**Kick-off: robotic laser cladding cell for long shafts**

Our repair branches rebuild worn shafts with laser-melted metal powder. We build our own equipment and need 12 of these cells a year. This is a premium machine: uptime and range of work matter more than price, but waste is not welcome.

**Work**
- Shafts up to 7.5 m long, loaded from above by crane. Journals, cones, fillets and flange faces are clad.
- Up to 10 t when supported along its length, on diameters of 250 to 750 mm. Up to 3 t held at its ends only.
- Some shafts carry a drum of about 700 mm near the driven end, which must be steadied sideways.
- Worn shafts run out: allow a centre of mass 10 mm off the axis.
- The shaft may warm by 150 K on average while it is held.
- Surface speed of at least 300 mm/s on a 250 mm diameter.

**Process**
- 6 kW of laser power. Bead spacing along the shaft within 0.3 mm.
- The head crosses 7.5 m in 10 s or less between passes.
- Other tools, up to 25 kg, must fit an ISO 9409-1-50-4-M6 face.

**Site**
- Floor space 12.5 x 4.7 m, on an existing flat industrial floor without pits or foundations.
- Everything travels in 20 ft containers, 5.9 m long inside, and is put up at the branch.
- Supply: 400 V three-phase, 45 kW.
- The air is full of fine metal powder. Laser source, cooling, controls and a seated operator with a view of the work need shelter from it. The air around this equipment may be at most 15 K warmer than the hall.
- Each branch provides an interlocked, light-tight room with fume extraction.

The designer's answer:

**1. What the shaft asks for**

- Three supports share 10 t: 98 kN / 3 = 33 kN each.
- Drive torque: 10 t, 10 mm off centre, needs 98 kN x 0.01 m = 980 N m. Taking all of it as a 750 mm cylinder, the inertia is 0.5 x 10,000 x 0.375² = 703 kg m². Reaching 30 rpm in 3 s adds 740 N m, so about 1,720 N m in all.
- Growth: 7.5 m x 12e-6 x 150 K = 13.5 mm. The tail end must yield without letting go.

**2. The shaft stays, the head travels**

Feeding a 7.5 m shaft past a fixed head takes about 15 m, and the floor has 12.5. A gantry over the bed would stand in the crane's way. A two-axis slide beside the bed would clad cylinders, but not fillets and flange faces. So the shaft turns in a lathe-like bed, and a six-axis arm follows it on a floor track behind.

A welded deck of 12.7 mm plate on box joists ties bed, track and cabin together and replaces a foundation. Its joists are at most 5.5 m long to suit the containers, and it is welded at the branch.

**3. A bed that can be shipped**

An 11 m casting won't travel. Four grey iron sections of 2,750 mm meet on milled pads with two dowels and four M20 screws per joint. Jack screws level them. Hardened C45 way strips are keyed on top and screwed from below, so no screw hole collects powder. Loose trays line the troughs.

**4. Turning and holding**

- The 7.5 kW motor drives through 20:1 and a 24:60 gear pair: 48 x 20 x 2.5 = 2,400 N m, about 2,200 after losses, at 30 rpm.
- Four independent jaws let the operator true a worn shaft, which a self-centring chuck can't.
- Headstock and tailstock share one sole and one housing casting, which saves a pattern.
- The quill is hydraulic: a 63 mm bore at 70 bar gives 21.8 kN. A screw would jam as the shaft grows. Here the relief valve opens at 80 bar (25 kN), and an accumulator follows the shaft as it cools. A holding valve locks the oil in if a hose fails.
- Tightened to 250 N m, four M20 clamp bolts pull about 62 kN each. At a friction of 0.15 the sole alone holds 37 kN.

**5. Rests for 250 to 750 mm**

Each of three low rests has two rollers in blocks on a right- and left-hand screw. Sliding the blocks covers work of 590 to 860 mm. For thinner work the rollers rise up to 195 mm in clamped cheeks, leaning 35° inward, which reaches down to 200 mm.

At 750 mm a roller takes 16.4 kN / 0.67 = 24.5 kN, or 12 kN on each bearing of 44 kN static rating. The pin then lies in notches of the block. Raised, each cheek carries 10 kN against 24 kN of grip.

A separate tall rest with a bronze shoe and a wheel steadies drums of 640 to 770 mm.

**6. Track and arm**

The track is four welded ladders of 2,520 mm. Rail and rack seats are milled after welding, in one setting. The 2 kW motor, 10:1 gearbox and 31.5 mm pinion radius give about 1.9 kN. That moves roughly 0.5 t at over 3 m/s², up to 1 m/s.

The pedestal puts the shoulder about 150 mm above the shaft's axis, so the forearm comes in over the work. Arm masses below are estimates. The 25 kg are centred 100 mm beyond the flange or, for J6, 100 mm off its axis.

| Axis | Needed, 25 kg at full stretch | Rated |
|---|---|---|
| J1 | 125 kg m² x 6.4 rad/s² = 800 N m | 800 N m |
| J2 | 25 x 9.81 x 1.58 = 387, plus arm 340 N m | 1,000 N m |
| J3 | 25 x 9.81 x 0.93 = 228, plus forearm 65 N m | 400 N m |
| J4, J5 | 25 x 9.81 x 0.20 = 49, plus wrist 2 N m | 52 N m |
| J6 | 25 x 9.81 x 0.10 = 25 N m | 32 N m |

J1 to J3 use cycloidal reducers with their own output bearings. The wrist uses strain wave reducers, which are lighter. J4's bearing takes a tilting moment of 580 N m against about 250. Every servo motor has a brake.

**7. Cladding head**

A 600 µm fibre through 60 and 150 mm lenses gives a 1.5 mm spot. Powder leaves through a ring gap round the beam. The copper cone is brazed into a water-cooled brass jacket, and the jacket unscrews to free the cover glass. Four screws release the head from its bracket.

**8. Cabin, cables and hoses**

The cabin is 1,366 mm high above the deck, enough for the cabinets (up to 1,230 mm) and a seated operator (a 360 mm seat and about 970 mm for a tall man), and low enough for a raised forearm to pass over. The front is 12 mm green laser-guard acrylic. That is for stray light, and wouldn't stand the beam itself. So the controller monitors the arm's pose on a safety-rated circuit, with safety-rated encoders on track and arm, and cuts the laser before the head points at the cabin.

A fan that draws air out of the cabin would pull powder in through the slots and the sill's loose bushes. So a fan unit outside the back wall blows 1.25 m³/s in through fine filters, which slide out at its end. The air leaves by 0.3 m² of slots behind the chiller's hot outlet, and by every gap.

Lines leave through the sill and pass the track beam. Those for the carriage and the arm run in a drag chain lying on its side. The fibre's line takes an outer lane there, at a radius of 203 mm. The arm's motor leads rise through J1's hollow shaft. Fibre, water, gas and powder run outside the arm in five holders, where they can be changed without opening a joint.

**9. Making, at 12 a year**

- Sand casting: bed, housings and rest blocks in grey iron, arm base in ductile iron, arm links in A356. Patterns are affordable at this volume; die-casting tools are not.
- Sawn, plasma- or laser-cut steel, welded: deck, track, pedestal, cabin. Covers are laser cut and bent.
- Turned and ground: spindle, quill, pins. Gears are hobbed and case hardened.
- Printed PA12: motor cowl and wrist covers, which would otherwise need moulds.
- Bought: motors, reducers, gearboxes, rails, racks, chuck, live centre, hydraulics, optics, laser, chiller, feeder, controller.

**10. Assembly and service**

1. Weld the deck. Join, level and anchor the bed sections.
2. Build headstock and tailstock on their soles, dowel each housing once its axis is true, then fit the covers.
3. Set the rests on the ways.
4. Set and level the track; add rack, rails and carriage.
5. Build the arm from the turret outward. J1's gears slide on by hand and are screwed to their shafts, so neither is pressed on through a bearing or encoder.
6. Fit the head. Weld the cabin down, lower the cabinets in, screw on the roof, then glaze and cable.

For service, the headstock has a screwed door to its gears, the track motor comes out through a hatch, and the cabin roof unscrews from inside.

**11. Check against the brief**

| Target | Verdict |
|---|---|
| Shaft 7.5 m | Met: about 8.5 m from chuck face to centre with the tailstock right back. The gripped end is clad after turning the shaft round |
| 10 t, 250 to 750 mm | To be tested: the rests take 200 to 860 mm, but they must share the load evenly, so work out what an error in height puts on each. The chuck's jaws open to 380 mm as drawn; thicker ends need them reversed, or a larger chuck |
| 3 t held at its ends | To be tested: the live centre carries 14.7 kN across its axis on top of the quill's thrust, and needs the supplier's rating for both |
| 700 mm drum | Met: 640 to 770 mm |
| Off-centre mass | Met: 1,720 of 2,200 N m |
| 150 K of warming | To be tested: the quill needs at least 14 mm left to retract. Its cylinder is listed for 160 bar, as the relief valve opens at 80 and would overload one for 70 by 14%. The rests' bearings need seals and grease rated for a shaft near 170 °C |
| 300 mm/s at 250 mm | Met: 390 mm/s |
| 7.5 m in 10 s | Met: about 8 s |
| Bead spacing 0.3 mm | To be tested: rack backlash alone is 0.15 mm. Add the gearbox's and the arm's play; if the sum is too large, the pinion must be preloaded |
| 25 kg, ISO face | Face met. 25 kg not shown, even with the tool's centre of mass within 200 mm of the wrist's centre and 100 mm of J6's axis: J4 and J5 then have almost no reserve, 51 of 52 N m on estimated masses and without acceleration. Work that in before release, then fit stronger wrist drives or agree these limits with the buyer |
| 6 kW at the head | To be tested: the water passes 27 mm above the nozzle's tip. Calculate the tip's temperature first, and lower the groove if it is too hot |
| Floor 12.5 x 4.7 m | Met: 11.2 x 4.5 m, or about 11.8 m long with the arm swung past the right end |
| No foundation; crane access | Met: deck grouted to the floor, bed open above |
| Containers | Met: longest piece 5.5 m |
| 45 kW | Met with a cap: the ratings add up to about 47 (laser 18, controller 20, chiller 7, small units 2.3 with the cabin's fan unit). So the controller caps its own draw at 17 kW, for 44.3 in all, and starts its axes more gently |
| 15 K | To be tested: with 1.1 kW from the fan unit, 20.1 kW / (1.25 m³/s x 1.2 x 1,005) = 13.3 K, so no more than a tenth of the air that leaves may be drawn in again. This counts 12 kW from the laser and 7 from the chiller; the controller's losses must still be added, and leave less room |
| Cones, fillets, flange faces | To be tested: J6 turns the nozzle from down to along the shaft, but the room beside tall flanges must be tried |
| Shelter from powder, with a view | Met: the cabin is glazed toward the work, and its air comes in filtered. To leave by the slots at 1.25 / (0.62 x 0.3) = 6.7 m/s, it stands about 0.6 x 6.7² = 27 Pa above the hall, so the sill's loose bushes let air out and no powder in |
| Uptime | Not shown: the lives of roller bearings, reducers and drag chain are still to be calculated |
| Price | Not costed |

Weak spots that stay open:
- The rest screws and roller openings are exposed, and powder must be drawn out through holes in the blocks. Blown out, it could reach lungs and sparks, so a metal-dust vacuum cleaner comes with each cell. The screws need covers, which aren't in the model yet.
- The outward push on a rest block, 18 kN at 750 mm, hangs on four M6 nut screws, 4.5 kN each. They are of class 12.9, with a proof load of 19 kN each.
- The operator stoops to enter and shares the cabinets' warm air, 13 K or more above the hall. Whether that will do is a question to the buyer; if not, the seat needs a partition and cooled air.
- Some fixed corners of the fibre are tighter than its 200 mm loops and must be checked with its supplier, and widened if he refuses them.

design.py (build123d, millimetres) builds the pieces and their assembly, and ends with product, the parts list, where each made piece names the folder of its shop programs. Part 1 of 6:

FILE: design.py
"""Robotic laser cladding cell for long shafts: turning bed, floor track, six-axis arm and equipment cabin."""

import math
from bisect import bisect
from functools import cache
from itertools import accumulate
from types import SimpleNamespace as Sizes

from build123d import *


# ---------------------------------------------------------------- standards and directions

PITCH = {3: 0.5, 4: 0.7, 5: 0.8, 6: 1, 8: 1.25, 10: 1.5, 12: 1.75, 16: 2, 20: 2.5, 24: 3}
TAP_DRILL = {3: 2.5, 4: 3.3, 5: 4.2, 6: 5, 8: 6.8, 10: 8.5, 12: 10.2, 16: 14, 20: 17.5, 24: 21}
CLEARANCE = {3: 3.4, 4: 4.5, 5: 5.5, 6: 6.6, 8: 9, 10: 11, 12: 13.5, 16: 17.5, 20: 22}
COARSE_CLEARANCE = {3: 3.6, 10: 12}  # ISO 273 coarse, round a spigot that locates the piece
CAP_HEAD = {3: (5.5, 2.5), 4: (7, 3), 5: (8.5, 4), 6: (10, 5), 8: (13, 6), 10: (16, 8), 12: (18, 10), 16: (24, 14), 20: (30, 17)}  # ISO 4762: head, key
COUNTERBORE = {4: 8, 5: 10, 6: 11, 8: 15, 10: 18, 12: 20, 16: 25, 20: 33}
KEYS = {11: (4, 1.8), 19: (6, 2.8), 22: (6, 2.8), 32: (10, 3.3), 35: (10, 3.3), 55: (16, 4.3), 70: (12, 3.3), 150: (20, 4.9)}  # shaft: key width, depth in the hub
PLAY = 0.05
PRESS = 0.02
SLIP = 0.03  # in a ground bore that is pushed on by hand
PILOT_PLAY = 0.08  # round the large pilots of the drive units
LEAD_IN = 0.6
DRAFT = 1.5
SHEET, THIN_SHEET, PLATE = 3.04, 1.52, 25.4

CUT = Mode.SUBTRACT
UP, DOWN = Location(), Rot(180, 0, 0)
RIGHT, LEFT = Rot(0, 90, 0), Rot(0, -90, 0)
BACK, FRONT = Rot(-90, 0, 0), Rot(90, 0, 0)
SIDE_VIEW = Plane.YZ.location
ABOUT = Rot(0, 0, 180)
BOTH = (-1, 1)


def ring(count, circle, start=0.0, z=0.0, at=UP):
    """Places evenly spaced on a bolt circle. A place's z axis points to where the screw comes from."""
    return [at * Pos(0, 0, z) * Rot(0, 0, start + 360 * k / count) * Pos(circle / 2, 0, 0) for k in range(count)]


def grid(xs, ys, z=0.0, way=UP):
    return [Pos(x, y, z) * way for x in xs for y in ys]


def pair(half):
    return (-half, half)


def radial(count, d, z, start=0.0):
    return [Rot(0, 0, start + 360 * k / count) * Pos(d / 2, 0, z) * RIGHT for k in range(count)]


def within(frames, places):
    """The places, in each of the frames."""
    return [frame * place for frame in (frames if isinstance(frames, list) else [frames]) for place in places]


def lifted(places, by):
    return [place * Pos(0, 0, by) for place in places]


def flipped(places):
    return [place * DOWN for place in places]


# ---------------------------------------------------------------- deck

MODULE, MODULES = 2750, 4  # bed sections and deck plates share this length
BED_L = MODULE * MODULES
DECK_T = 12.7
JOIST_W, JOIST_H, JOIST_WALL, JOIST_R = 101.6, 50.8, 5, 6
DECK = JOIST_H + DECK_T
DECK_FRONT, DECK_ROW = -760, 1380
DECK_BACK = DECK_FRONT + 3 * DECK_ROW
NOTCH_X, NOTCH_Y = 1475, 1430  # the deck ends here behind the headstock
END_BEAM_W = 127
JOIST_L = BED_L / 2
REAR_JOIST_ROWS = (DECK_FRONT + 2 * DECK_ROW, DECK_BACK - DECK_ROW / 2, DECK_BACK - JOIST_W / 2)

# ---------------------------------------------------------------- bed

BED_W, BED_H, TROUGH_Z = 840, 319, 248
BED_WALL, BED_RIB, RISER_W = 25, 26, 60
WAY_W, WAY_T, WAY_PITCH = 139, 31, 335
WAY_GROOVE_W, WAY_GROOVE, RISER_TENON_H = 55, 3, 5  # each strip is keyed on its riser's milled tenon
RISER_TENON_W = WAY_GROOVE_W - PLAY
WAY = DECK + BED_H - WAY_GROOVE + WAY_T
WAY_YS = (-WAY_PITCH, 0, WAY_PITCH)
WAY_EDGE = WAY_PITCH + WAY_W / 2
TROUGH_Y, TROUGH_W = WAY_PITCH / 2, WAY_PITCH - WAY_W
JOIST_ROWS = (DECK_FRONT + JOIST_W / 2, *pair(TROUGH_Y), DECK_FRONT + DECK_ROW, 820, NOTCH_Y - JOIST_W / 2)  # grouted to the floor; two lie right under the bed's jack bolts
BAY_PITCH = 540
BAYS = [MODULE / 2 + k * BAY_PITCH for k in range(-2, 3)]
BED_END_WALL = BAYS[0] - (BAY_PITCH - BED_RIB) / 2
WELL_D, WELL_WALL, WELL_FLOOR, WELL_SPREAD = 110, 23, 28, 26  # anchor wells in the troughs
WELLS = grid(BAYS[::2], pair(TROUGH_Y), WELL_FLOOR)
ANCHORS = [well * Pos(-WELL_SPREAD, 0, 0) for well in WELLS]
JACKS = [well * Pos(WELL_SPREAD, 0, 0) for well in WELLS]
WAY_SCREWS = grid(BAYS, WAY_YS, TROUGH_Z - BED_WALL, DOWN)
# The sections meet on milled pads above and below a relief. Two dowels align them, and the screws are reached through hand holes under the trays
END_RELIEF, END_RELIEF_Z, END_PAD_Z, END_PAD_W = 2, (100, 215), 145, 150
JOINT_HOLES, JOINT_DOWELS = [Pos(0, y, z) * LEFT for y in pair(TROUGH_Y) for z in (55, 180)], grid([0], pair(250), 55, LEFT)
JOINT_DOWEL_D, JOINT_DOWEL_L = 20, 60
FAR_END = Pos(MODULE, 0, 0) * ABOUT
BED_HAND_HOLE_D, BED_HAND_HOLES = 150, grid([125], pair(TROUGH_Y), TROUGH_Z)
HOOD_HOLES = grid([0], (-330, 0, 330), 70, LEFT)
STOP_D, STOP_H = 40, 60
STOP_HOLE = Pos(MODULE - 35, TROUGH_Y, TROUGH_Z)
TRAYS, TRAY_L, TRAY_W, TRAY_H, TRAY_START = 6, 1450, 184, 30, 2160
SECTIONS = [Pos(k * MODULE, 0, DECK) for k in range(MODULES)]

# ---------------------------------------------------------------- headstock and tailstock
# Both are built on the same sole and housing. Along the spindle, z = 0 is the housing's face toward the work.

CENTRE_H = 575
HEAD_X, TAIL_X = 1185, 9945
HEADSTOCK, TAILSTOCK = Pos(HEAD_X, 0, WAY), Pos(TAIL_X, 0, WAY) * ABOUT
STOCKS = [HEADSTOCK, TAILSTOCK]
ON_CENTRE = Pos(0, 0, CENTRE_H) * SIDE_VIEW
SPINDLE, QUILL = HEADSTOCK * ON_CENTRE, TAILSTOCK * ON_CENTRE
SOLE_L, SOLE_W, SOLE_T, TONGUE_H = 665, 590, 30, 7.8
CLAMP_BOLTS = grid((-560, -80), pair(TROUGH_Y), SOLE_T)  # at 250 N m they hold three times the quill's thrust
SOLE_EARTH = Pos(-350, -220, SOLE_T)
CLAMP_PLATE_L, CLAMP_PLATE_W, CLAMP_PLATE_X = 560, 255, -320
HOUSING_L, HOUSING_W, HOUSING_RIM, HOUSING_WEB, HOUSING_FOOT = 290, 296, 40, 30, 48
HOUSING_H = CENTRE_H - SOLE_T
HOUSING_PAD = 80
WEB_HOLES = grid(pair(70), (-440, -320, -200), (HOUSING_WEB - HOUSING_L) / 2)  # for cables and hoses
HOUSING_SCREWS = grid((-HOUSING_L + 40, -40), pair(110), 10, DOWN)
HOUSING_DOWEL_D, HOUSING_DOWEL_L, HOUSING_DOWELS = 16, 50, grid((-HOUSING_L + 40, -40), [0], SOLE_T)  # reamed together once the axis is true to the ways
# With its clamp bolts eased, the tailstock rises 0.5 on four sprung rollers and is pulled along with about 60 N
LIFTERS, LIFTER_HOLES, LIFTER_D, LIFTER_FLANGE_T = grid((-625, -40), pair(279), SOLE_T), grid(pair(25), [0]), 25, 8
LIFT_ROLLER_D, LIFT_ROLLER_W = 19, 12
LIFT_AXIS = Pos(0, 0, LIFT_ROLLER_D / 2 - SOLE_T) * FRONT
BEARING_D, JOURNAL_D, SHOULDER_D, HOUSING_CORE = 220, 160, 180, 208
BEARING_SEAT, JOURNAL_SEAT, SPIGOT_D = BEARING_D - 2 * PRESS, JOURNAL_D + 2 * PRESS, BEARING_D - 3 * PLAY
TAPER_BEARING_W, ROLLER_BEARING_W, CAP_SPIGOT = 38, 36, 4
FRONT_SEAT, REAR_SEAT = 2 * TAPER_BEARING_W + CAP_SPIGOT, ROLLER_BEARING_W + CAP_SPIGOT
CAP_D, CAP_T, SEAL_D, SEAL_W = 290, 22, 210, 15
CAP_HOLES = ring(6, 260, 30)
CAP_SEATS = [UP, Pos(0, 0, -HOUSING_L) * DOWN]
POST_D, POST_L, POST_SPIGOT_D, POST_SPIGOT_L = 40, 114, 26, 5  # their spigots keep the gears' centre distance
GREASE_PORTS = grid([0], [HOUSING_W / 2 + 2], -FRONT_SEAT - 10, BACK) + grid([0], [HOUSING_W / 2 + 1], REAR_SEAT + 10 - HOUSING_L, BACK)  # beside the bearings
POSTS = grid(pair(128), (-330, -150), -HOUSING_L, DOWN)
FACE_HOLES, FACE_SLOT_L = grid(pair(128), [-240]), 9  # slots in the face plates follow the housing, wherever it is aligned on its sole
SOLE_END_HOLES = grid([0], pair(220), SOLE_T / 2, RIGHT)
SOLE_FAR_HOLES = within(Pos(-SOLE_L, 0, 0) * ABOUT, SOLE_END_HOLES)
SOLE_SIDE_HOLES = grid((-580, -85), [-SOLE_W / 2], SOLE_T / 2, FRONT)
PACK = Pos(-500, 0, SOLE_T)
PACK_HOLES, PACK_FOOT_T = grid(pair(70), pair(115)), 6
NOSE_Z, NOSE_D, NOSE_T = 70, 280, 35
NOSE_TAPER_D, NOSE_TAPER_L, NOSE_SLOPE = 196.87, 16, 1 / 8  # ISO 702-1 short taper, size 11
CHUCK_HOLES = ring(4, 235, 45)
GEAR_M, GEAR_Z, PINION_Z, GEAR_W, GEAR_SEAT_D, GEAR_AT = 5, 60, 24, 54, 150, -380
NUT_THREAD, NUT_PITCH, NUT_W = 140, 2, 24
DRIVE_T = 25
DRIVE_SEAT = Pos(0, -GEAR_M * (GEAR_Z + PINION_Z) / 2, -HOUSING_L - POST_L - DRIVE_T)
CHUCK_D, CHUCK_T, CHUCK_HUB, CHUCK_GRIP, CHUCK_BORE = 560, 165, 45, 110, 150
JAW_W, JAW_L, JAW_SLOT, JAW_IN, JAW_OUT = 60, 170, 45, 20, 190
JAW_R = 110
CHUCK = SPINDLE * Pos(0, 0, NOSE_Z)
HOOD_TOP, HOOD_GAP = 1215, 1
HOOD_W = BED_W + 2 * HOOD_GAP
HOOD_PORTS, TAIL_PORT = grid((340, 400), [480]), Pos(-420, 80, 0)
HOOD_DOOR, HOOD_DOOR_W, HOOD_DOOR_H, HOOD_DOOR_LAP = Pos(790, 710, 0), 600, 660, 25  # to the gears and their grease pump
HOOD_DOOR_HOLES = grid(pair((HOOD_DOOR_W + HOOD_DOOR_LAP) / 2), (-280, 0, 280))
TROUGH_TAB = WAY - DECK - TROUGH_Z - 4  # the face plate reaches so far into the troughs, and keeps the powder out
STATION_SIDE, STATION_T, STATION_HOLES, STATION_NECK_D = 72, 55, grid([0], pair(45)), 16
HEAD_STATION, TAIL_STATION, PENDANT = Pos(-SHEET, -270, 1030) * ABOUT * SIDE_VIEW, Pos(-215, -130, SHEET), Pos(-SHEET, 0, 960) * ABOUT * SIDE_VIEW
STATION_BUTTON, PENDANT_HOLES = Pos(0, STATION_SIDE / 2, STATION_T), grid(pair(80), [40])
REEL, REEL_D, REEL_W, REEL_HOLES = Pos(-220, 230, SHEET), 300, 120, ring(4, 200, 45)
TAIL_TOP, TAIL_TOP_W, TAIL_KNEE, TAIL_SKIRT, TAIL_LIP = 737, 370, 450, 4, 45
KEY_HOLE_D, KEY_HOLES = 22, lifted(CLAMP_BOLTS, TAIL_TOP - SOLE_T)  # a long key reaches the clamp bolts through the hood
QUILL_D, QUILL_L, QUILL_NOSE, QUILL_IN, QUILL_OUT = 170, 460, 275, 100, 80
BARREL_NOSE, BARREL_END, BARREL_D = 165, -295, 204
BARREL_CAP_T = 22
BARREL_CAP_HOLES = ring(6, 187, 0, BARREL_END, UP)
KEY_SCREW_Z, KEYWAY_FLOOR = -88, 79.5
MORSE_D, MORSE_L, MORSE_SHANK, MORSE_TAPER = 63.35, 188, 182, 1 / 19.18  # Morse 6, DIN 228
CYLINDER_BORE, CYLINDER_ROD, CYLINDER_L = 63, 36, 300
CYLINDER_SEAT = Pos(0, 0, BARREL_END - BARREL_CAP_T)
CYLINDER_HOLES, CYLINDER_GRIP = ring(4, 96, 45), 15
VALVE_SIDE, VALVE_T, VALVE_HOLES = 80, 40, grid(pair(30), pair(30))
VALVE_SEAT = Pos(0, 0, -CYLINDER_L) * DOWN
ACCUMULATOR_PORT = Pos(0, VALVE_SIDE / 2, VALVE_T / 2) * BACK

# ---------------------------------------------------------------- rests
# The low rests carry work of 590 to 860 across with their rollers down, and down to 200 with them raised; the tall one steadies drums and flanges of 640 to 770.

REST_XS, TALL_X = (4740, 6420, 7980), 2410
RESTS, TALL = [Pos(x, 0, WAY) for x in REST_XS], Pos(TALL_X, 0, WAY)
REST_W, REST_L, REST_T = 184, 940, 60
DOVETAIL_W, DOVETAIL_H, DOVETAIL_ANGLE = 120, 14, 60
WAY_CLAMP_H, WAY_CLAMP_W, WAY_CLAMP_HEEL = 65, 90, 14
WAY_CLAMP_HOLES = grid(pair(40), [-432])
SIDES = [UP, ABOUT]
ROLLER_Y, ROLLER_Z, ROLLER_D, ROLLER_W = 400, 224, 120, 110
BLOCK_W, BLOCK_H, BLOCK_BACK, BLOCK_NOSE, BLOCK_CHIN, BLOCK_WALL, BLOCK_FLOOR = 180, 275, 135, 160, 120, 22, 16
BLOCK_INSIDE = ROLLER_W + 6
BLOCK_DRAIN_D, BLOCK_DRAINS = 20, grid([0], (-20, 45, 110), BLOCK_FLOOR + 15, RIGHT)  # a vacuum cleaner draws the powder out here
BLOCKS = [side * Pos(0, -ROLLER_Y, REST_T) for side in SIDES]
TENON_END = WAY_CLAMP_HOLES[0].position.Y + 8 + ROLLER_Y  # at the tips of the clamp screws
ROLLER_AXIS = Pos(0, 0, ROLLER_Z) * RIGHT
# Each roller's pin stands in two cheeks, which slide in the block's sides along the line of the load. Two screws at 150 N m clamp each, with 24 kN of grip against 10 of load.
# Right down, the pin lies in notches of the block. A cheek's x runs toward the block's nose, and its y along the slide
CHEEK_LEAN, CHEEK_TRAVEL, CHEEK_T, CHEEK_EDGES, CHEEK_ENDS = 35, 195, 15.88, (-30, 60), (-225, 30)
ROLLER_MOUTH = Pos(0, 0, ROLLER_Z) * Rot(-CHEEK_LEAN, 0, 0)
CHEEK_VIEW = ROLLER_MOUTH * SIDE_VIEW
CHEEK_SEAT, CHEEK_CLAMP, CHEEK_SCREW_PITCH = BLOCK_W / 2 - CHEEK_T, Pos(32, -186, 0), 38
CHEEK_FACES, CHEEK_HOLES = [CHEEK_CLAMP * side * Pos(0, 0, BLOCK_W / 2) for side in (DOWN, UP)], grid([0], pair(CHEEK_SCREW_PITCH / 2))
CHEEK_SCREWS = within(CHEEK_FACES, CHEEK_HOLES)
CHEEK_NUT_W, CHEEK_NUT_T = 32, 19.05
ROLLER_BEARING = (25, 52, 23)  # 22205, sealed
PIN_D, PIN_END_D, NEEDLE_D, NEEDLE_W = 25, 22, 37, 17
RACE_D, PIN_SEAT_D, PIN_END_SEAT_D = PIN_D - 0.02, PIN_D + PRESS, PIN_END_D + 2 * PRESS
LEAD_D, LEAD_PITCH, LEAD_Z, LEAD_L, LEAD_SQUARE = 30, 6, 48, 1060, 22
LEAD_NUT_D, LEAD_NUT_FLANGE, LEAD_NUT_T = 46, 76, 12
LEAD_NUT_SEAT = Pos(0, BLOCK_NOSE - 3, LEAD_Z) * BACK
LEAD_NUT_HOLES = ring(4, 61, 45)
LEAD_AXIS = Pos(0, 0, REST_T + LEAD_Z) * FRONT
YOKE_W, YOKE_T, YOKE_H, COLLAR_D, COLLAR_W = 176, 30, 76, 46, 18
YOKE_HOLES = grid(pair(74), [0])
BLOCK_TRAVEL = ROLLER_Y - LEAD_NUT_SEAT.position.Y - LEAD_NUT_T - YOKE_T / 2 - COLLAR_W
HANDWHEEL_D, HANDWHEEL_HUB = 320, 90
TALL_BEAM_T, TALL_SPAN = 90, 1080
TALL_POST_W, TALL_POST_D, TALL_POST_WALL, TALL_POST_R, TALL_POST_FOOT, TALL_POST_TOP = 200, 150, 10, 12, -240, 520
FINGER_Z = TALL_POST_TOP + PLATE
FINGER_W, FINGER_TRAVEL, FINGER_END = 130, 135, 725
FINGER_HOLES = grid(pair(24), [-570])
SHOE_T, SHOE_TIP, PAD_T = 38, 470, 18
PAD_HOLES = grid(pair(40), [-SHOE_TIP], SHOE_T / 2, BACK)
FORK_T, WHEEL_D, WHEEL_W, WHEEL_Y = 60, 150, 70, 460
KEEPER_H = 60
POST_KNOB = Pos(0, -TALL_POST_D / 2, TALL_POST_TOP - TALL_POST_FOOT - 50) * FRONT  # the rest is pulled along by these
STEADY_POSTS = within(within(TALL, SIDES), [Pos(0, -(TALL_SPAN + TALL_POST_D) / 2, TALL_POST_FOOT)])

# ---------------------------------------------------------------- track, carriage and pedestal

TRACK_Y, TRACK_START, GAUGE = 1100, 920, 560
TRACK_MODULES = 4  # welded ladders, each milled in one setting after welding and levelled on its own jack screws
TRACK = Pos(0, TRACK_Y, DECK)
BEAM_W, BEAM_H, BEAM_WALL, BEAM_R = 100, 150, 10, 12
BEAM_L = (BED_L - TRACK_START) / TRACK_MODULES
BEAM_XS = [TRACK_START + k * BEAM_L for k in range(TRACK_MODULES)]
TRACK_INSIDE = GAUGE - BEAM_W
PORTS, PORT_X, PORT_PITCH, PORT_Z, PORT_D = 8, 1800, 50, 45, 32
GLAND_HOLE = 32.5  # M32 x 1.5
BEAMS = grid(BEAM_XS, pair(GAUGE / 2))
BEAM_PORTS = grid([PORT_X - TRACK_START + k * PORT_PITCH for k in range(PORTS)], [0], PORT_Z, FRONT)  # for cables
RAIL_W, RAIL_H, GUIDE_H = 34, 29, 48  # size 35 profile rail with flanged blocks
RAIL_L, RAIL_PITCH, RAIL_LENGTHS = 2000, 80, 5  # the lengths bridge the modules' joints
RAIL_HOLES = grid(range(RAIL_PITCH // 2, RAIL_L, RAIL_PITCH), [0])
RAIL_PAD_W, RAIL_PAD_T, SEAT_SHOULDER = 60, 16, 4  # rails and rack lie on milled seats, against a shoulder
RAIL_SEAT = BEAM_H + RAIL_PAD_T
RAIL_START = RAIL_PITCH // 4
RAIL_TAPS = grid(range(RAIL_START, int(BEAM_L), RAIL_PITCH // 2), [0])  # at half the rail's pitch, so that all modules are alike
GUIDES = grid(pair(400), pair(GAUGE / 2))
GUIDE_HOLES = grid(pair(31), pair(41))
TIE_W, TIE_T = 100, 20
TIE_PITCH = 750
TIE_XS = [BEAM_L / 2 + (k - 1.5) * TIE_PITCH for k in range(4)]  # in each module
TIES = grid([x + at for x in BEAM_XS for at in TIE_XS], [0])
TIE_HOLES, TIE_JACKS = grid([0], pair(150)), grid([0], pair(212))
END_TIE_W, END_TIE_WALL = 70, 12
END_TIES = [Pos(TRACK_START + END_TIE_W, 0, 0) * ABOUT, Pos(BED_L - END_TIE_W, 0, 0)]
BUFFER_D, BUFFER_L = 80, 63  # 400 J; the carriage brings 250 at full speed
BUFFER_SEAT, SENSOR_SEAT = Pos(0, 0, 108) * LEFT, Pos(0, -60, 108) * LEFT
SENSOR_BACK, SENSOR_OUT = 55, 12  # it stays behind the squeezed buffer
RACK_M, RACK_TEETH, RACK_SIDE, RACK_PINION_Z, RACK_INSET = 3, 132, 29, 21, 31  # straight teeth
RACK_L = RACK_TEETH * math.pi * RACK_M
RACK_START = (TRACK_START + BED_L) / 2 - 4 * RACK_L
RACK_HOLES = grid([BEAM_L * (k + 0.5) / 12 for k in range(12)], [11])  # in each ledge
RACK_Y = -TRACK_INSIDE / 2 + RACK_INSET
LEDGES, RACK = grid(BEAM_XS, [RACK_Y], RAIL_SEAT), Pos(RACK_START, RACK_Y, RAIL_SEAT)
LEDGE_W, LEDGE_T = 55, 46
ARM_X = 3630
CARRIAGE = TRACK * Pos(ARM_X, 0, RAIL_SEAT + GUIDE_H)
CARRIAGE_LEFT, CARRIAGE_RIGHT, CARRIAGE_W, CARRIAGE_T = -640, 950, 680, 25
STRIKER_T, STRIKER_H, STRIKER_XS = 40, 128, (-600, 910)
TRACK_RANGE = (TRACK_START + END_TIE_W + BUFFER_L - ARM_X - STRIKER_XS[0] + STRIKER_T / 2, BED_L - END_TIE_W - BUFFER_L - ARM_X - STRIKER_XS[1] - STRIKER_T / 2)
RACK_PINION_R = RACK_M * RACK_PINION_Z / 2
TRACK_DRIVE_X, TRACK_DRIVE_Y = -60, RACK_Y + RACK_SIDE - RACK_M + RACK_PINION_R
TRACK_DRIVE = Pos(TRACK_DRIVE_X, TRACK_DRIVE_Y, CARRIAGE_T) * DOWN
CARRIAGE_PORT, CARRIAGE_PORT_D = Pos(70, 90, CARRIAGE_T), 110
PEDESTAL = CARRIAGE * Pos(0, 0, CARRIAGE_T)
PEDESTAL_L, PEDESTAL_W, PEDESTAL_H, PEDESTAL_WALL, PEDESTAL_TOP_T = 480, 450, 472, 9.53, 25
PEDESTAL_BEND, PEDESTAL_SEAM = 14, 165  # the seam lies so far behind the middle
PEDESTAL_FOOT_W, PEDESTAL_FOOT_T = 50, 25
PEDESTAL_FOOT_X = PEDESTAL_L / 2 - PEDESTAL_WALL - PEDESTAL_FOOT_W / 2
PEDESTAL_FOOT_HOLES = grid([0], pair(150))
PEDESTAL_PORT_Z = 300
HATCH_W, HATCH_Z, HATCH_LAP = 300, (60, 335), 30  # the track's motor comes out here, and the cables pass above its cover
HATCH_TOP = 265
HATCH = Pos(0, PEDESTAL_W / 2, 0) * ABOUT * FRONT
HATCH_HOLES = grid(pair(HATCH_W / 2 + 18), (50, HATCH_TOP - 20))
PUMP, PUMP_PORT = Pos(690, 180, CARRIAGE_T), Pos(520, 180, CARRIAGE_T)
PUMP_HOLES, PUMP_COVER_HOLES = grid(pair(115), [0]), grid(pair(70), [0])
PUMP_COVER_L, PUMP_COVER_W, PUMP_COVER_H = 460, 260, 65

# A drag chain lies on its side in the trough, on a sheet floor
CHAIN_FLOORS, END_CHAIN_FLOORS = grid(BEAM_XS[1:-1], [0], TIE_T), [Pos(TRACK_START, 0, TIE_T), Pos(BED_L, 0, TIE_T) * ABOUT]
CHAIN_W, CHAIN_H, CHAIN_END_L, CHAIN_Z, CHAIN_BAR_T = 50, 54, 70, 51, 10
CHAIN_FIXED = Pos(3200, 200, CHAIN_Z)
CHAIN_MOVING = Pos(500, -190, CHAIN_Z - RAIL_SEAT - GUIDE_H) * ABOUT
CHAIN_HOLES = grid(pair(20), [-CHAIN_W / 2], 0, FRONT)
POST_EARTH, DRIVER_EARTH = (Pos(x, -CHAIN_W / 2 - CHAIN_BAR_T, z) * FRONT for x, z in ((-55, 0), (0, 50)))
CHAIN_R = (CHAIN_FIXED.position.Y - CHAIN_MOVING.position.Y) / 2
CHAIN_APEX = ARM_X + CHAIN_MOVING.position.X + TRACK_RANGE[1] / 2 + CHAIN_END_L + CHAIN_R  # the bend moves half as far as the carriage

# ---------------------------------------------------------------- bought drive units
# z = 0 is the face that a unit is screwed on, and +z points to its output. A stack lists (diameter, from z, to z).

SERVO_2KW = Sizes(frame=130, stator=130, brake=50, encoder=40, pilot=110, circle=145, screw=8, flange=12, shaft=22, reach=36, bore=0, o_ring=116, socket=None)
SERVO_3KW = Sizes(**{**vars(SERVO_2KW), "stator": 155})
SERVO_1KW = Sizes(frame=80, stator=100, brake=36, encoder=28, pilot=70, circle=90, screw=6, flange=8, shaft=19, reach=22, bore=0, o_ring=73, socket=None)
SERVO_WRIST = Sizes(frame=55, stator=68, brake=26, encoder=20, pilot=40, circle=63, screw=4, flange=7, shaft=11, reach=18, bore=0, o_ring=0, socket=Pos(0, 0, -114) * DOWN)
SERVO_WRIST_TAPPED = Sizes(**{**vars(SERVO_WRIST), "socket": Pos(27, 0, -46) * RIGHT})  # the same motor with tapped flange holes, and its socket at the side
SERVO_HOLLOW = Sizes(**{**vars(SERVO_WRIST), "frame": 70, "pilot": 50, "circle": 80, "screw": 5, "shaft": 28, "bore": 23, "socket": Pos(0, -34.75, -81) * FRONT})
SERVO_SPINDLE = Sizes(frame=180, stator=230, brake=70, encoder=45, pilot=114.3, circle=200, screw=12, flange=18, shaft=35, reach=70, bore=0, o_ring=0, socket=None)
HYBRID_D, PLUG_D, PLUG_THREAD, PLUG_DEPTH = 8, 14, 12, 5  # one screened lead for a wrist motor's power, earth, brake and encoder, and its keyed plug
O_RING_CORD, O_RING_GROOVE, O_RING_GROOVE_W = 2, 1.5, 2.7
SHAFT_END, SHAFT_END_TAP = Pos(0, 0, SERVO_2KW.reach), (8, 19)  # centre thread of the 2 kW motor, DIN 332 D M8

J1_UNIT = Sizes(ratio=36.75, case=[(199, -14, 44), (250, 0, 24)], holes=(8, 228), screw=10, flange=(0, 24), seal=(181, 36, 44), bore=0,
                output=[(165, -10, 54), (185, 4, 30)], taps=(8, 132, 22.5), tap=(12, 24), spurs=(44, 58, -19, -11), input=[(70, -38, 10), (90, -4, 4)], hollow=56)
J1_INPUT_HOLES, J1_INPUT_TAP = flipped(ring(6, 63, 30, J1_UNIT.input[0][1])), (3, 8)  # in the end of the hollow input shaft
J2_UNIT = Sizes(ratio=141, case=[(160, -25, 42), (189, 0, 25)], holes=(12, 176), screw=8, flange=(0, 25), seal=(146, 34, 42), bore=22,
                output=[(130, -20, 53), (148, -4, 28)], taps=(9, 96, 0), tap=(12, 26), spurs=(48, 39, -30, -21), input=[(36, -62, -31), (29, -31, -20), (16, -20, 0)], hollow=0)
J3_UNIT = Sizes(ratio=126, case=[(133, -18, 35), (159, 0, 22)], holes=(12, 147), screw=6, flange=(0, 22), seal=(120, 28, 35), bore=19,
                output=[(104, -14, 45), (122, -2, 24)], taps=(6, 76, 0), tap=(10, 22), spurs=(38, 31, -23, -15), input=[(30, -44, -24), (23, -24, -14), (12, -14, 0)], hollow=0)
INPUT_END_PLAY = 0.3  # of the input gears of J2 and J3
J4_UNIT = Sizes(ratio=80, case=[(110, -14, 0), (142, 0, 14), (110, 14, 36)], holes=(12, 132), screw=5, flange=(0, 14), seal=(100, 31, 36), bore=0,  # forearm and payload tilt it with 250 N m
                output=[(80, -10, 8), (88, 8, 44), (100, 14, 28)], taps=(10, 72, 0), tap=(6, 14), spurs=None, input=[(42, -30, -10), (78, -10, 2)], hollow=23)
J5_UNIT = Sizes(ratio=80, case=[(96, -6, 0), (80, 0, 15)], holes=(8, 89), screw=4, flange=(-6, 0), seal=(66, 12, 15), bore=0,
                output=[(62, -3, 5), (70, 5, 11), (56, 11, 20)], taps=(8, 30, 0), tap=(5, 9), spurs=None, input=[(12, -25, -3), (60, -3, 3)], hollow=0)
J6_UNIT = Sizes(ratio=50, case=[(56, -2, 0), (76, 0, 28)], holes=(6, 67), screw=4, flange=(0, 23), seal=(57, 24, 28), bore=11,
                output=[(50, 1, 14), (57, 14, 22), (52, 22, 34)], taps=None, tap=(4, 9), spurs=None, input=[(20, -4, 1), (48, 1, 10)], hollow=0)
TRACK_GEARBOX = Sizes(ratio=10, motor=SERVO_2KW, d=130, length=140, pilot=(90, 20), circle=110, screw=8, shaft=32, reach=72)
SPINDLE_GEARBOX = Sizes(ratio=20, motor=SERVO_SPINDLE, d=210, length=260, pilot=(160, 20), circle=185, screw=12, shaft=55, reach=107)

# ---------------------------------------------------------------- arm

BASE = PEDESTAL * Pos(0, 0, PEDESTAL_H)
J2_OUT, J2_UP, UPPER_ARM_L, LEAN, J3_OFFSET, FOREARM_L, FLANGE_L = 180, 360, 650, 5, 120, 720, 100
FOOT_W, FOOT_T, BASE_H, BASE_CEILING, PILOT = 340, 28, 110, 86, 3
FOOT_HOLES, FOOT_DOWELS = grid(pair(148), pair(85)), grid(pair(148), [0])
DOWEL_SEAT = 10 - PRESS
EYES = [Pos(s * 146, s * 146, FOOT_T) for s in BOTH]
BASE_VENT, BASE_VENT_PAD = Pos(60, 165, BASE_H), 40  # the connector box breathes through a capped membrane
PANEL_W, PANEL_H, PANEL_T = 226, 94, 4.76
PANEL = Pos(0, 200, 52) * ABOUT * FRONT
PANEL_HOLES = grid(pair(106), pair(30))
POWER_SOCKET, POWER_SOCKET_HOLES, POWER_INSERT = Pos(-28, 19, 0), grid(pair(65), pair(16)), (110, 33)  # size 24 B
SIGNAL_SOCKET, SIGNAL_SOCKET_HOLES, SIGNAL_INSERT = Pos(76, 0, 0), grid(pair(18), pair(35)), (33, 53)
SOCKET_HOLES = within(POWER_SOCKET, POWER_SOCKET_HOLES) + within(SIGNAL_SOCKET, SIGNAL_SOCKET_HOLES)
AIR_PORTS, BATTERY, BATTERY_HOLES = grid([-88], (-14, -32)), Pos(-10, -27, 0), grid(pair(30), [0])
BOARD_L, BOARD_W, BOARD_T, BOARD_GAP = 124, 38, 1.6, 12
BOARD = Pos(-8, -20, -BOARD_GAP + PANEL_T) * Rot(0, 180, 0)
BOARD_HOLES = grid(pair(57), pair(14))
SUPPLY_PLUG, RELEASE_PLUG, BATTERY_PLUG, BACKUP_PLUG = Pos(-53, 0, BOARD_T), Pos(-13, 14, BOARD_T), Pos(50, 7, BOARD_T), Pos(44, -12, BOARD_T)
BRAKE_PLUGS = grid(range(-42, 14, 11), [-13], BOARD_T)
TURRET_D, TURRET_Z, TURRET_TOP, TURRET_CEILING = 250, 160, 238, 208
J1_GEAR_M, J1_GEAR_Z, J1_PINION_Z, J1_GEAR_W, J1_MOTOR_ANGLE = 2, 92, 23, 16, 73
J1_PINION_HUB, J1_PINION_W, J1_PINION_AT = (36, -26, 0), J1_GEAR_W + 3, 31
# Both gears of J1 slide on over their keys, and a lip in each is screwed to its shaft's end, so that no force passes a bearing or the encoder
J1_LIP_T, J1_GEAR_LIP_D, J1_PINION_LIP_D, J1_PINION_RECESS_D = 4, 53, 18, 26
J1_PINION_WASHER = (8.4, 23, 4)  # DIN 6340
J1_GEAR_AT = J1_UNIT.input[0][1] - J1_LIP_T
J1_GEAR_BORE, J1_PINION_BORE = (J1_UNIT.input[0][0] + SLIP, J1_LIP_T, J1_GEAR_W), (SERVO_2KW.shaft + SLIP, J1_PINION_HUB[1], SERVO_2KW.reach - J1_PINION_AT)
J1_MOTOR_R = J1_GEAR_M * (J1_GEAR_Z + J1_PINION_Z) / 2
J1_SEAT = Pos(0, 0, TURRET_Z) * Rot(0, 0, J1_MOTOR_ANGLE + 22.5) * DOWN
J1_OUTPUT = Pos(0, 0, TURRET_Z) * DOWN
J1_MOTOR = Rot(0, 0, J1_MOTOR_ANGLE) * Pos(J1_MOTOR_R, 0, TURRET_TOP - 3) * DOWN
CABLE_TUBE_D, CABLE_TUBE_WALL, CABLE_TUBE_Z, TUBE_SEAL_D, TUBE_SEAL_W = 50, 2, (90, 300), 72, 8
RING_D, HUB_X = 244, -70
J2_SEAT, J2_MOTOR = Pos(-20, -J2_OUT, J2_UP) * LEFT, Pos(50, -J2_OUT, J2_UP) * LEFT
SHOULDER = BASE * Pos(HUB_X, -J2_OUT, J2_UP) * SIDE_VIEW * Rot(0, 0, 90 + LEAN)
UPPER_ARM_T, HUB_T, HAND_HOLE_D, LID_D, LINK_WALL = 100, 24, 124, 150, 8
UPPER_ARM_ROWS = [(-115, -115, 115, -97, -10, 4, -52), (15, -112, 122, -97, -10, 4, -52), (120, -62, 140, -97, -10, 4, -52), (250, 12, 140, -96, -10, 3.6, -52),
                  (400, 4, 126, -94, -12, 3.6, -52), (530, -36, 108, -94, -12, 3.6, -52), (635, -88, 92, -96, -10, 4, -52), (740, -90, 90, -96, -10, 4, -52)]
UPPER_ARM_ENDS = dict(start=115, end=90)
J2_OUTPUT, J3_OUTPUT = Pos(0, 0, 50) * DOWN, Pos(UPPER_ARM_L, 0, 42) * DOWN
LIDS = grid((0, UPPER_ARM_L), [0], -UPPER_ARM_T, DOWN)
LID_HOLES = ring(4, 138, 45)
ARM_PORTS, ARM_PORT_SPOT = [Pos(200, 70, -13), Pos(400, 62, -13)], 40
ELBOW = BASE * Pos(0, -J2_OUT - UPPER_ARM_L * math.sin(math.radians(LEAN)), J2_UP + UPPER_ARM_L * math.cos(math.radians(LEAN))) * SIDE_VIEW
ELBOW_FRONT, ELBOW_BACK, ELBOW_D, COWL_SPIGOT_D, COWL_SPIGOT_L, COWL_D, COWL_L = -95, 150, 176, 96, 14, 104, 195
ELBOW_ROWS = [(ELBOW_FRONT, 46, 194, -74, 74, 2.1, 0), (-20, 54, 184, -64, 64, 2.4, 0), (70, 60, 178, -59, 59, 2.4, 0), (ELBOW_BACK, 66, 174, -54, 54, 2.1, 0)]
J3_SEAT, J3_MOTOR, J3_MOTOR_FACE = Pos(0, 0, -28) * DOWN, Pos(0, 0, 20) * DOWN, 120
J4_SEAT = Pos(ELBOW_FRONT, J3_OFFSET, 0) * LEFT
J4_MOTOR = Pos(ELBOW_BACK + COWL_SPIGOT_L, J3_OFFSET, 0) * LEFT
COWL = Pos(ELBOW_BACK, J3_OFFSET, 0) * RIGHT
COWL_HOLES = radial(4, COWL_D, COWL_SPIGOT_L / 2)
COWL_PORTS = {"air": (14, 210), "plug": (PLUG_D + 2, (J4_MOTOR * SERVO_HOLLOW.socket).position.X), "leads": (26, 316)}  # underneath: diameter and x
DRIVE_TUBE_D, DRIVE_TUBE_BORE, DRIVE_TUBE_L, DRIVE_TUBE_END_D, DRIVE_TUBE_END_L = 32, 26, 250, 30, 26
SLEEVE_D, SLEEVE_WALL, SLEEVE_L = 20, 1, 426  # bonded in J4's output and carried by a bush behind the motor, 1.5 clear of the rotor
SLEEVE_BUSH_HOLES, SLEEVE_BUSH_T = ring(3, 45, 90), 4
FOREARM = ELBOW * J4_SEAT
FOREARM_END, FOREARM_WALL_Z, FOREARM_SEAT_D, FOREARM_COLLAR_D = 335, (41, 53), 108, 126
FOREARM_ROWS = [(21, -65, 65, -65, 65, 2.1, 0), (70, -66, 66, -65, 65, 2.4, 0), (200, -66, 68, -63, 63, 2.6, 0), (305, -61, 61, -61, 61, 2.1, 0)]
FORK_SCREWS = radial(6, FOREARM_COLLAR_D - 1, FOREARM_END - 15, 30)
WRIST = ELBOW * Pos(-FOREARM_L, J3_OFFSET, 0)
FORK_COLLAR_X, FORK_SPIGOT_D, FORK_SPIGOT_L = FOREARM_L + ELBOW_FRONT - FOREARM_END, FOREARM_SEAT_D - 3 * PLAY, 30
FORK_D, FORK_LEFT, FORK_RIGHT, FORK_GAP, FORK_ROOT, BELT_SPAN = 110, -68, 56, 84, 115, 165
FORK_ROWS = [(140, -50, 50, -62, 50, 5, 0), (215, -52, 52, -62, 52, 4, 0), (255, -57, 57, -61, 57, 2.6, 0), (FORK_COLLAR_X - 8, -60, 60, -60, 60, 2.1, 0)]
J5_SEAT, BEVEL_SEAT = Pos(0, 0, -58), Pos(BELT_SPAN, 0, -58)
BEVEL_FLAT, BEVEL_HOLES, BELT_TAKE_UP = 29, grid(pair(12), pair(43)), 1  # the bevel gearbox slides in slots to tension the belt
J5_MOTOR = Pos(BELT_SPAN + BEVEL_FLAT, 0, 0) * LEFT
PULLEY_D, PULLEY_W, PULLEY_Z, BELT_W, BELT_T = 37, 12, -82, 9, 2.4  # 24 teeth, 5 mm pitch
WRIST_COVER_HOLES = grid((55, 110), pair(44))
FORK_PORT, FORK_PORT_D = Pos(BELT_SPAN, 0, FORK_RIGHT), 32  # for the lead of J6
BELT_COVER_H, CABLE_COVER_H, COVER_R = 18, 14, FORK_D / 2 - 2
FOAM_T, FOAM_GAP = 2, 1.4
HAND = WRIST * LEFT
WRIST_W, WRIST_R, WRIST_FRONT, WRIST_BACK, ADAPTER_T, WRIST_POCKET = 80, 11, 46, -76, 10, 58
ADAPTER_HOLES = grid(pair(32), pair(32))
TRUNNION_D, TRUNNION_X = 40, 38.5
SUPPORT_BEARING = (35, 47, 7)  # 6807
J6_SEAT = Pos(0, 0, WRIST_FRONT + ADAPTER_T)
FLANGE_D, FLANGE_T, FLANGE_RECESS_D, FLANGE_RECESS = 63, 12, 31.5, 5  # ISO 9409-1-50-4-M6
FLANGE_TAPS, FLANGE_DOWEL = ring(4, 50, 45), Pos(25, 0, 0)
FLANGE_SCREWS = [Rot(0, 0, at + s * 16) * Pos(22, 0, 0) for at in (90, 180, 270) for s in BOTH]
BEAM_OUT, BRACKET_W, BRACKET_H, BRACKET_SEAT = 45, 76, 50, 9
BRACKET_SLIT, BRACKET_CAP_T, BRACKET_CAP_GRIP = 1, 30, 12  # the cap clamps the head, which comes off with four screws
BRACKET_CAP_HOLES = grid(pair(31), pair(15), BEAM_OUT)
TOOL = HAND * Pos(0, 0, FLANGE_L)
HEAD = TOOL * Pos(0, 0, BEAM_OUT) * BACK
HEAD_D, HEAD_TOP, HEAD_END, NOZZLE_TIP = 46, 42, -115, -175
OPTIC_D, OPTIC_SEAT, LENS_T, SPACER_L = 30, -50, 8, 12
GLASS_D, GLASS_SEAT, GLASS_T = 30, -62, 3  # the cover glass drops out once the nozzle is off
O_RING_D, O_RING_GAP = 25, 1.6
# The copper cone is brazed into the jacket, and the water runs round it 27 above the tip
NOZZLE_THREAD, NOZZLE_PITCH, NOZZLE_D, NOZZLE_BORE, NOZZLE_TOP, WATER_GROOVE = 42, 1.5, 42, 32, -131, (37, -148, -136)
JACKET_D, JACKET_Z = 56, (-153, HEAD_END + 12)
SOCKET_SCREWS = ring(3, 41, 30, HEAD_TOP)
GAS_Z, WATER_Z, POWDER_Z, PORT_SPOT_D, PORT_SPOT = -76, -142, -125.5, 11, 1  # the fittings seal on spot faces
GAS_PORT = radial(1, HEAD_D - 2 * PORT_SPOT, GAS_Z, 180)
WATER_PORTS, POWDER_PORTS = (radial(2, JACKET_D - 2 * PORT_SPOT, z, 90) for z in (WATER_Z, POWDER_Z))

# J1 to J3 run in grease baths, shut by O-rings and lip seals. Each is filled through a nipple until grease leaves its relief valve
J1_GREASE = [Pos(75, -20, TURRET_TOP), Pos(-55, 20, TURRET_TOP)]
J2_GREASE, J3_GREASE = within(J2_MOTOR, grid([0], pair(74), 0, DOWN)), within(J3_MOTOR, grid([0], pair(51), 0, DOWN))
J1_OUTPUT_O_RING = 100

# Zero marks find a motor's turn again, and its encoder gives the rest. A pin of 8 passes both links' holes at J1 = 0, J2 = 0 and J3 = -105,
# and two dimples face each other at the zero of J4, J5 and J6. The track is homed on its left limit switch
ZERO_HOLE_D, J3_ZERO_ANGLE, DIMPLE = 8.1, -105, (1.5, 1.5, 2)
J1_ZERO, J2_ZERO, J3_ZERO = (Rot(0, 0, angle) * Pos(r, 0, 0) for angle, r in ((108, 134), (21, 107), (20, 100)))

# The process line runs in five holders, from the pedestal to the head's bracket, with a loop of the fibre's radius between each two
FIBRE_R, PROCESS_LINE_D, HOLDER_H, HOLDER_STUD = 200, 18, 45, 11
PEDESTAL_HOLDER, FORK_HOLDER, BRACKET_HOLDER = Pos(-210, 190, 0) * ABOUT, Pos(265, 0, -59) * DOWN * Rot(0, 0, -90), Pos(-BRACKET_W / 2, 0, 35) * LEFT * Rot(0, 0, -90)
LID_HOLDER_TURNS, HOLDER_SPOT_D = (35, -105), 22

# Bores that locate the drive units: places, diameter, depth
CORE_STOCK = 8  # on the diameter
BASE_SEAT = ([Pos(0, 0, BASE_H)], J1_UNIT.output[0][0] + PILOT_PLAY, 4)
TUBE_SEAL_SEAT = ([Pos(0, 0, BASE_H - BASE_SEAT[2])], TUBE_SEAL_D, TUBE_SEAL_W + 1)
J1_CASE_SEAT, J1_MOTOR_SEAT = ([J1_OUTPUT], J1_UNIT.case[0][0] + PILOT_PLAY, TURRET_CEILING - TURRET_Z), ([J1_MOTOR * DOWN], SERVO_2KW.pilot + PILOT_PLAY, 4)
J2_CASE_SEAT, J2_MOTOR_SEAT = ([J2_SEAT], J2_UNIT.case[0][0] + PILOT_PLAY, 36), ([J2_MOTOR * DOWN], SERVO_3KW.pilot + PILOT_PLAY, 35)
J3_CASE_SEAT, J3_MOTOR_SEAT = ([J3_SEAT], J3_UNIT.case[0][0] + PILOT_PLAY, 27), ([J3_MOTOR * DOWN], SERVO_1KW.pilot, 22)

J4_CASE_SEAT, J4_MOTOR_SEAT = ([J4_SEAT], J4_UNIT.case[0][0], 16), ([J4_MOTOR * DOWN], SERVO_HOLLOW.pilot, 25)
J4_OUTPUT_SEAT, FORK_SEAT = ([Pos(0, 0, FOREARM_WALL_Z[0]) * DOWN], J4_UNIT.output[1][0], PILOT), ([Pos(0, 0, FOREARM_END)], FOREARM_SEAT_D, FORK_SPIGOT_L + 2)
J5_CASE_SEATS = (flipped([J5_SEAT, BEVEL_SEAT]), J5_UNIT.case[1][0], 18)
SUPPORT_SEAT = ([Pos(0, 0, FORK_RIGHT)], SUPPORT_BEARING[1] - PRESS, SUPPORT_BEARING[2] + 2)
J1_PINION_ROOM, J2_CASE_FACE, J2_MOTOR_FACE, J3_CASE_FACE = (56, 55), J2_UNIT.case[1][0] + 13, 190, ELBOW_D - 6
HUBS = [(UP, 170, J2_UNIT), (Pos(UPPER_ARM_L, 0, 0), 140, J3_UNIT)]
ELBOW_BORE, FOREARM_BORE, FOREARM_NECK, CHEEK_CORE = 74, 114, 26, 72
TRUNNION_SPOT, WRIST_SPOT, WRIST_GRIP, ADAPTER_RECESS = 46, 39.5, 5, 2.5

# ---------------------------------------------------------------- cabin

CABIN_L, CABIN_W, CABIN_H, TUBE, TUBE_WALL, TUBE_R = 3360, 1460, 1366, 50, 3, 4
CABIN = Pos(NOTCH_X, DECK_BACK - CABIN_W, DECK)
POST_H = CABIN_H - TUBE
BAY_L, BAY_W, BAY_H = CABIN_L - 2 * TUBE, CABIN_W - 2 * TUBE, CABIN_H - 2 * TUBE
DOOR_W, DOOR_GAP, DOOR_BORDER = 530, 5, 26
DOOR_H = POST_H - 20
PANEL_LIP = 25
ROOF_L, ROOF_SCREW_XS, ROOF_SCREW_DROP = (BAY_L - TUBE) / 2, (-600, 0, 600), 15  # the roof unscrews from inside, and the cabinets are lifted through it
ROOF_XS = pair((ROOF_L + TUBE) / 2)
TAPE_T = 1.1
PANE_T, DOOR_PANE_T, GASKET_W, GASKET_T, GASKET_BASE = 12, 6, 18, 22, 5
PANE_STRIP_W = 60  # strips are cemented behind the joints, so that the three panes bear as one
PANE_L = (BAY_L - 2 * GASKET_BASE) / 3
HINGE_D, HINGE_L, HINGE_ZS = 16, 50, (200, 1080)
DOOR_AXIS = Pos(CABIN_L + HINGE_D / 2, TUBE + DOOR_W, 0)
HANDLE_D, HANDLE_L, HANDLE_OUT, HANDLE_BEND, HANDLE_Z = 12, 210, 48, 18, 635
DOOR_POST_WALL = 4
SWITCH_ZS = (350, 420)  # from the top of the door post
SILL_PORTS = grid([PORT_X - NOTCH_X - TUBE + k * PORT_PITCH for k in range(PORTS)], [0], 0, FRONT)
# Outside the back wall, a fan unit blows 4500 m3/h of filtered air in through 0.3 m2 of slots, and as many behind the chiller let it out. That takes 20 kW away at a rise of 13 K.
FAN, FAN_L, FAN_H, FAN_T, FAN_HOLES = Pos(0, 303, 0), 1400, 610, 400, grid((-686, -230, 230, 686), pair(284))
FAN_NECK, FAN_NECK_D, FAN_NECK_L = Pos(-686, 0, 0), 16, 8  # it lines the cable's way through the wall
SLOT_L, SLOT_W, SLOTS = 420, 10, grid((-460, 0, 460), range(50, 560, 22))
SUPPLY_PORTS = grid((440, 580, 720), [-560])  # for the mains of controller and laser, and argon
DECK_EARTH = Pos(2720, 600, 0)


# ================================================================ features, called inside a BuildPart


def block(x0, x1, y0, y1, z0, z1, mode=Mode.ADD, at=UP):
    with Locations(at * Pos((x0 + x1) / 2, (y0 + y1) / 2, (z0 + z1) / 2)):
        Box(abs(x1 - x0), abs(y1 - y0), abs(z1 - z0), mode=mode)


def rounds(stack, mode=Mode.ADD, at=UP, play=0.0):
    """Cylinders (diameter, from z, to z) on one axis."""
    for d, z0, z1 in stack:
        with Locations(*within(at, [Pos(0, 0, (z0 + z1) / 2)])):
            Cylinder(d / 2 + play, abs(z1 - z0) + 2 * play, mode=mode)


def boss(d, z0, z1, at=UP, mode=Mode.ADD):
    """A cast boss with its draft, d across at its end z1."""
    with Locations(*within(at, [Pos(0, 0, z0) * (UP if z1 > z0 else DOWN)])):
        Cone(d / 2 + abs(z1 - z0) * math.tan(math.radians(DRAFT)), d / 2, abs(z1 - z0), align=(Align.CENTER, Align.CENTER, Align.MIN), mode=mode)


def drill(places, d, depth, rise=0.0):
    rounds([(d, -depth, rise)], CUT, places)


def tap(places, d, depth, through=False):
    """A blind thread is drilled two and a half pitches deeper."""
    drill(places, d, depth)
    if not through:
        drill(places, TAP_DRILL[d], depth + 2.5 * PITCH[d])


def counterbore(places, d, grip, rise):
    """A clearance hole under the seat of a cap screw's head, and room for the head above it."""
    drill(places, CLEARANCE[d], grip)
    drill(places, COUNTERBORE[d], 0, rise)


def grease_ways(places, depth):
    """Drilled through, and tapped for the taper thread of an M6 grease fitting."""
    drill(places, 6, 10, 3)
    drill(places, TAP_DRILL[6], depth)


def face_groove(o_ring, at=UP):
    """For an O-ring of this bore, in a face that looks along z."""
    middle = o_ring + O_RING_CORD
    with BuildSketch() as groove:
        Circle((middle + O_RING_GROOVE_W) / 2)
        Circle((middle - O_RING_GROOVE_W) / 2, mode=CUT)
    prism(groove.sketch, -O_RING_GROOVE, 0, at, CUT)


def fitting_ports(places, depth):
    """M5, under a spot face."""
    drill(places, PORT_SPOT_D, 0, 2 * PORT_SPOT)
    tap(places, 5, depth, through=True)


def seat(places, d, depth):
    """A bore with a lead-in at its mouth."""
    drill(places, d, depth)
    with Locations(*lifted(places, -LEAD_IN)):
        Cone(d / 2, d / 2 + LEAD_IN, LEAD_IN, align=(Align.CENTER, Align.CENTER, Align.MIN), mode=CUT)


def countersink(places, d):
    """For an ISO 10642 head that ends flush with the place."""
    with Locations(*lifted(places, -0.62 * d)):
        Cone(d / 2, 1.5 * d, d, align=(Align.CENTER, Align.CENTER, Align.MIN), mode=CUT)


def flat(shaft, z0, z1, at=UP):
    """The seat of a set screw."""
    block(shaft / 2 - 0.5, shaft, -shaft, shaft, z0, z1, CUT, at)


def keyway(shaft, z0, z1):
    width, depth = KEYS[shaft]
    block(0, shaft / 2 + depth, -width / 2, width / 2, z0, z1, CUT)


def key(shaft, z0, z1):
    width, depth = KEYS[shaft]
    block(shaft / 2 - 2, shaft / 2 + depth - 0.3, -width / 2 + 0.01, width / 2 - 0.01, z0, z1)


def outline(points, radii=()):
    """A polygon, with the corners (index, radius) rounded."""
    with BuildSketch() as sketch:
        Polygon(*points, align=None)
        for k, r in radii:
            fillet(sketch.vertices().sort_by_distance((*points[k], 0))[0], r)
    return sketch.sketch


def oblong(length, width, radius=0.0, centre=(0, 0)):
    with BuildSketch() as sketch, Locations(centre):
        RectangleRounded(length, width, radius) if radius else Rectangle(length, width)
    return sketch.sketch


def wrapped(*circles):
    """The outline that a band takes round circles (x, y, radius), listed counter-clockwise."""
    sides = []
    for (x0, y0, r0), (x1, y1, r1) in zip(circles, circles[1:] + circles[:1]):
        sides.append(math.atan2(y1 - y0, x1 - x0) - math.acos((r0 - r1) / math.hypot(x1 - x0, y1 - y0)))
    on = lambda c, a: (c[0] + c[2] * math.cos(a), c[1] + c[2] * math.sin(a))
    with BuildSketch() as sketch:
        with BuildLine():
            for k, circle in enumerate(circles):
                a, b = sides[k - 1], sides[k]
                ThreePointArc(on(circle, a), on(circle, a + (b - a) % math.tau / 2), on(circle, b))
                Line(on(circle, b), on(circles[(k + 1) % len(circles)], b))
        make_face()
    return sketch.sketch


def prism(sketch, z0, z1, at=UP, mode=Mode.ADD, taper=0.0):
    face = (at * Pos(0, 0, z0) * sketch).faces()
    way = Plane(at).z_dir * (1 if z1 > z0 else -1)
    extrude([f if f.normal_at().dot(way) > 0 else -f for f in face], amount=abs(z1 - z0), taper=taper, mode=mode)


def drafted(sketch, z0, z1, at=UP, parting=0.0):
    """A cast prism that narrows both ways from the parting."""
    prism(sketch, parting, z0, at, taper=1)
    prism(sketch, parting, z1, at, taper=1)


def turned(stack, bore=(), lead_in=0.5):
    """A turned body from stacks of (diameter, from z, to z) with z rising; a pair of diameters is a taper. Edges that stand out get a lead-in."""
    side = lambda steps: [p for d, z0, z1 in steps for p in zip((v / 2 for v in (d if isinstance(d, tuple) else (d, d))), (z0, z1))]
    inner = side(bore) if bore else []
    if not inner or inner[0][1] > stack[0][1]:
        inner = [(0, stack[0][1])] + [(0, p[1]) for p in inner[:1]] + inner
    if inner[-1][1] < stack[-1][2]:
        inner += [(0, inner[-1][1]), (0, stack[-1][2])]
    corners = [Vector(*p) for p in dict.fromkeys(side(stack) + inner[::-1])]
    points = []
    for before, corner, after in zip(corners[-1:] + corners, corners, corners[1:] + corners[:1]):
        a, b = corner - before, after - corner
        proud = corner.X > 0 and a.normalized().cross(b.normalized()).Z > 0.95 and min(a.length, b.length) > 2.5 * lead_in
        points += [corner - a.normalized() * lead_in, corner + b.normalized() * lead_in] if proud and lead_in else [corner]
    revolve(Plane.XZ * outline([(p.X, p.Y) for p in points]), Axis.Z)


def box_tube(width, height, wall, radius, length, at=SIDE_VIEW):
    prism(oblong(width, height, radius) - oblong(width - 2 * wall, height - 2 * wall, max(radius - wall, 0)), 0, length, at)


def folded(points, thickness, radius):
    """The section of a bent sheet. The points lie on its outside and turn to the left."""
    path = [Vector(*p) for p in points]
    normals = [(b - a).normalized().rotate(Axis.Z, 90) for a, b in zip(path, path[1:])]
    inside = [p + (m + n) * (thickness / (1 + m.dot(n))) for p, m, n in zip(path, normals[:1] + normals, normals + normals[-1:])]
    bends = range(1, len(path) - 1)
    return outline([(p.X, p.Y) for p in path + inside[::-1]], [(k, radius + thickness) for k in bends] + [(2 * len(path) - 1 - k, radius) for k in bends])


def pan(length, width, height, thickness=THIN_SHEET):
    """A sheet with four flanges folded up, open at its corners."""
    corner = 2 * thickness + 1
    for span, other, at in ((width, length, SIDE_VIEW), (length, width, FRONT)):
        section = folded([(-span / 2, height), (-span / 2, 0), (span / 2, 0), (span / 2, height)], thickness, thickness)
        prism(section, -other / 2 + corner, other / 2 - corner, at)


def is_hollow(edge, part):
    """Whether the edge is an inside corner."""
    point = edge @ 0.5
    first, *others = (face.normal_at(point) for face in part.faces() if any(edge.is_same(side) for side in face.edges()))
    return bool(others) and first.dot(others[0]) < 0.97 and all(part.is_inside(point + (first - others[0]) * s) for s in BOTH)


def backlash(module):
    return 0.05 * module
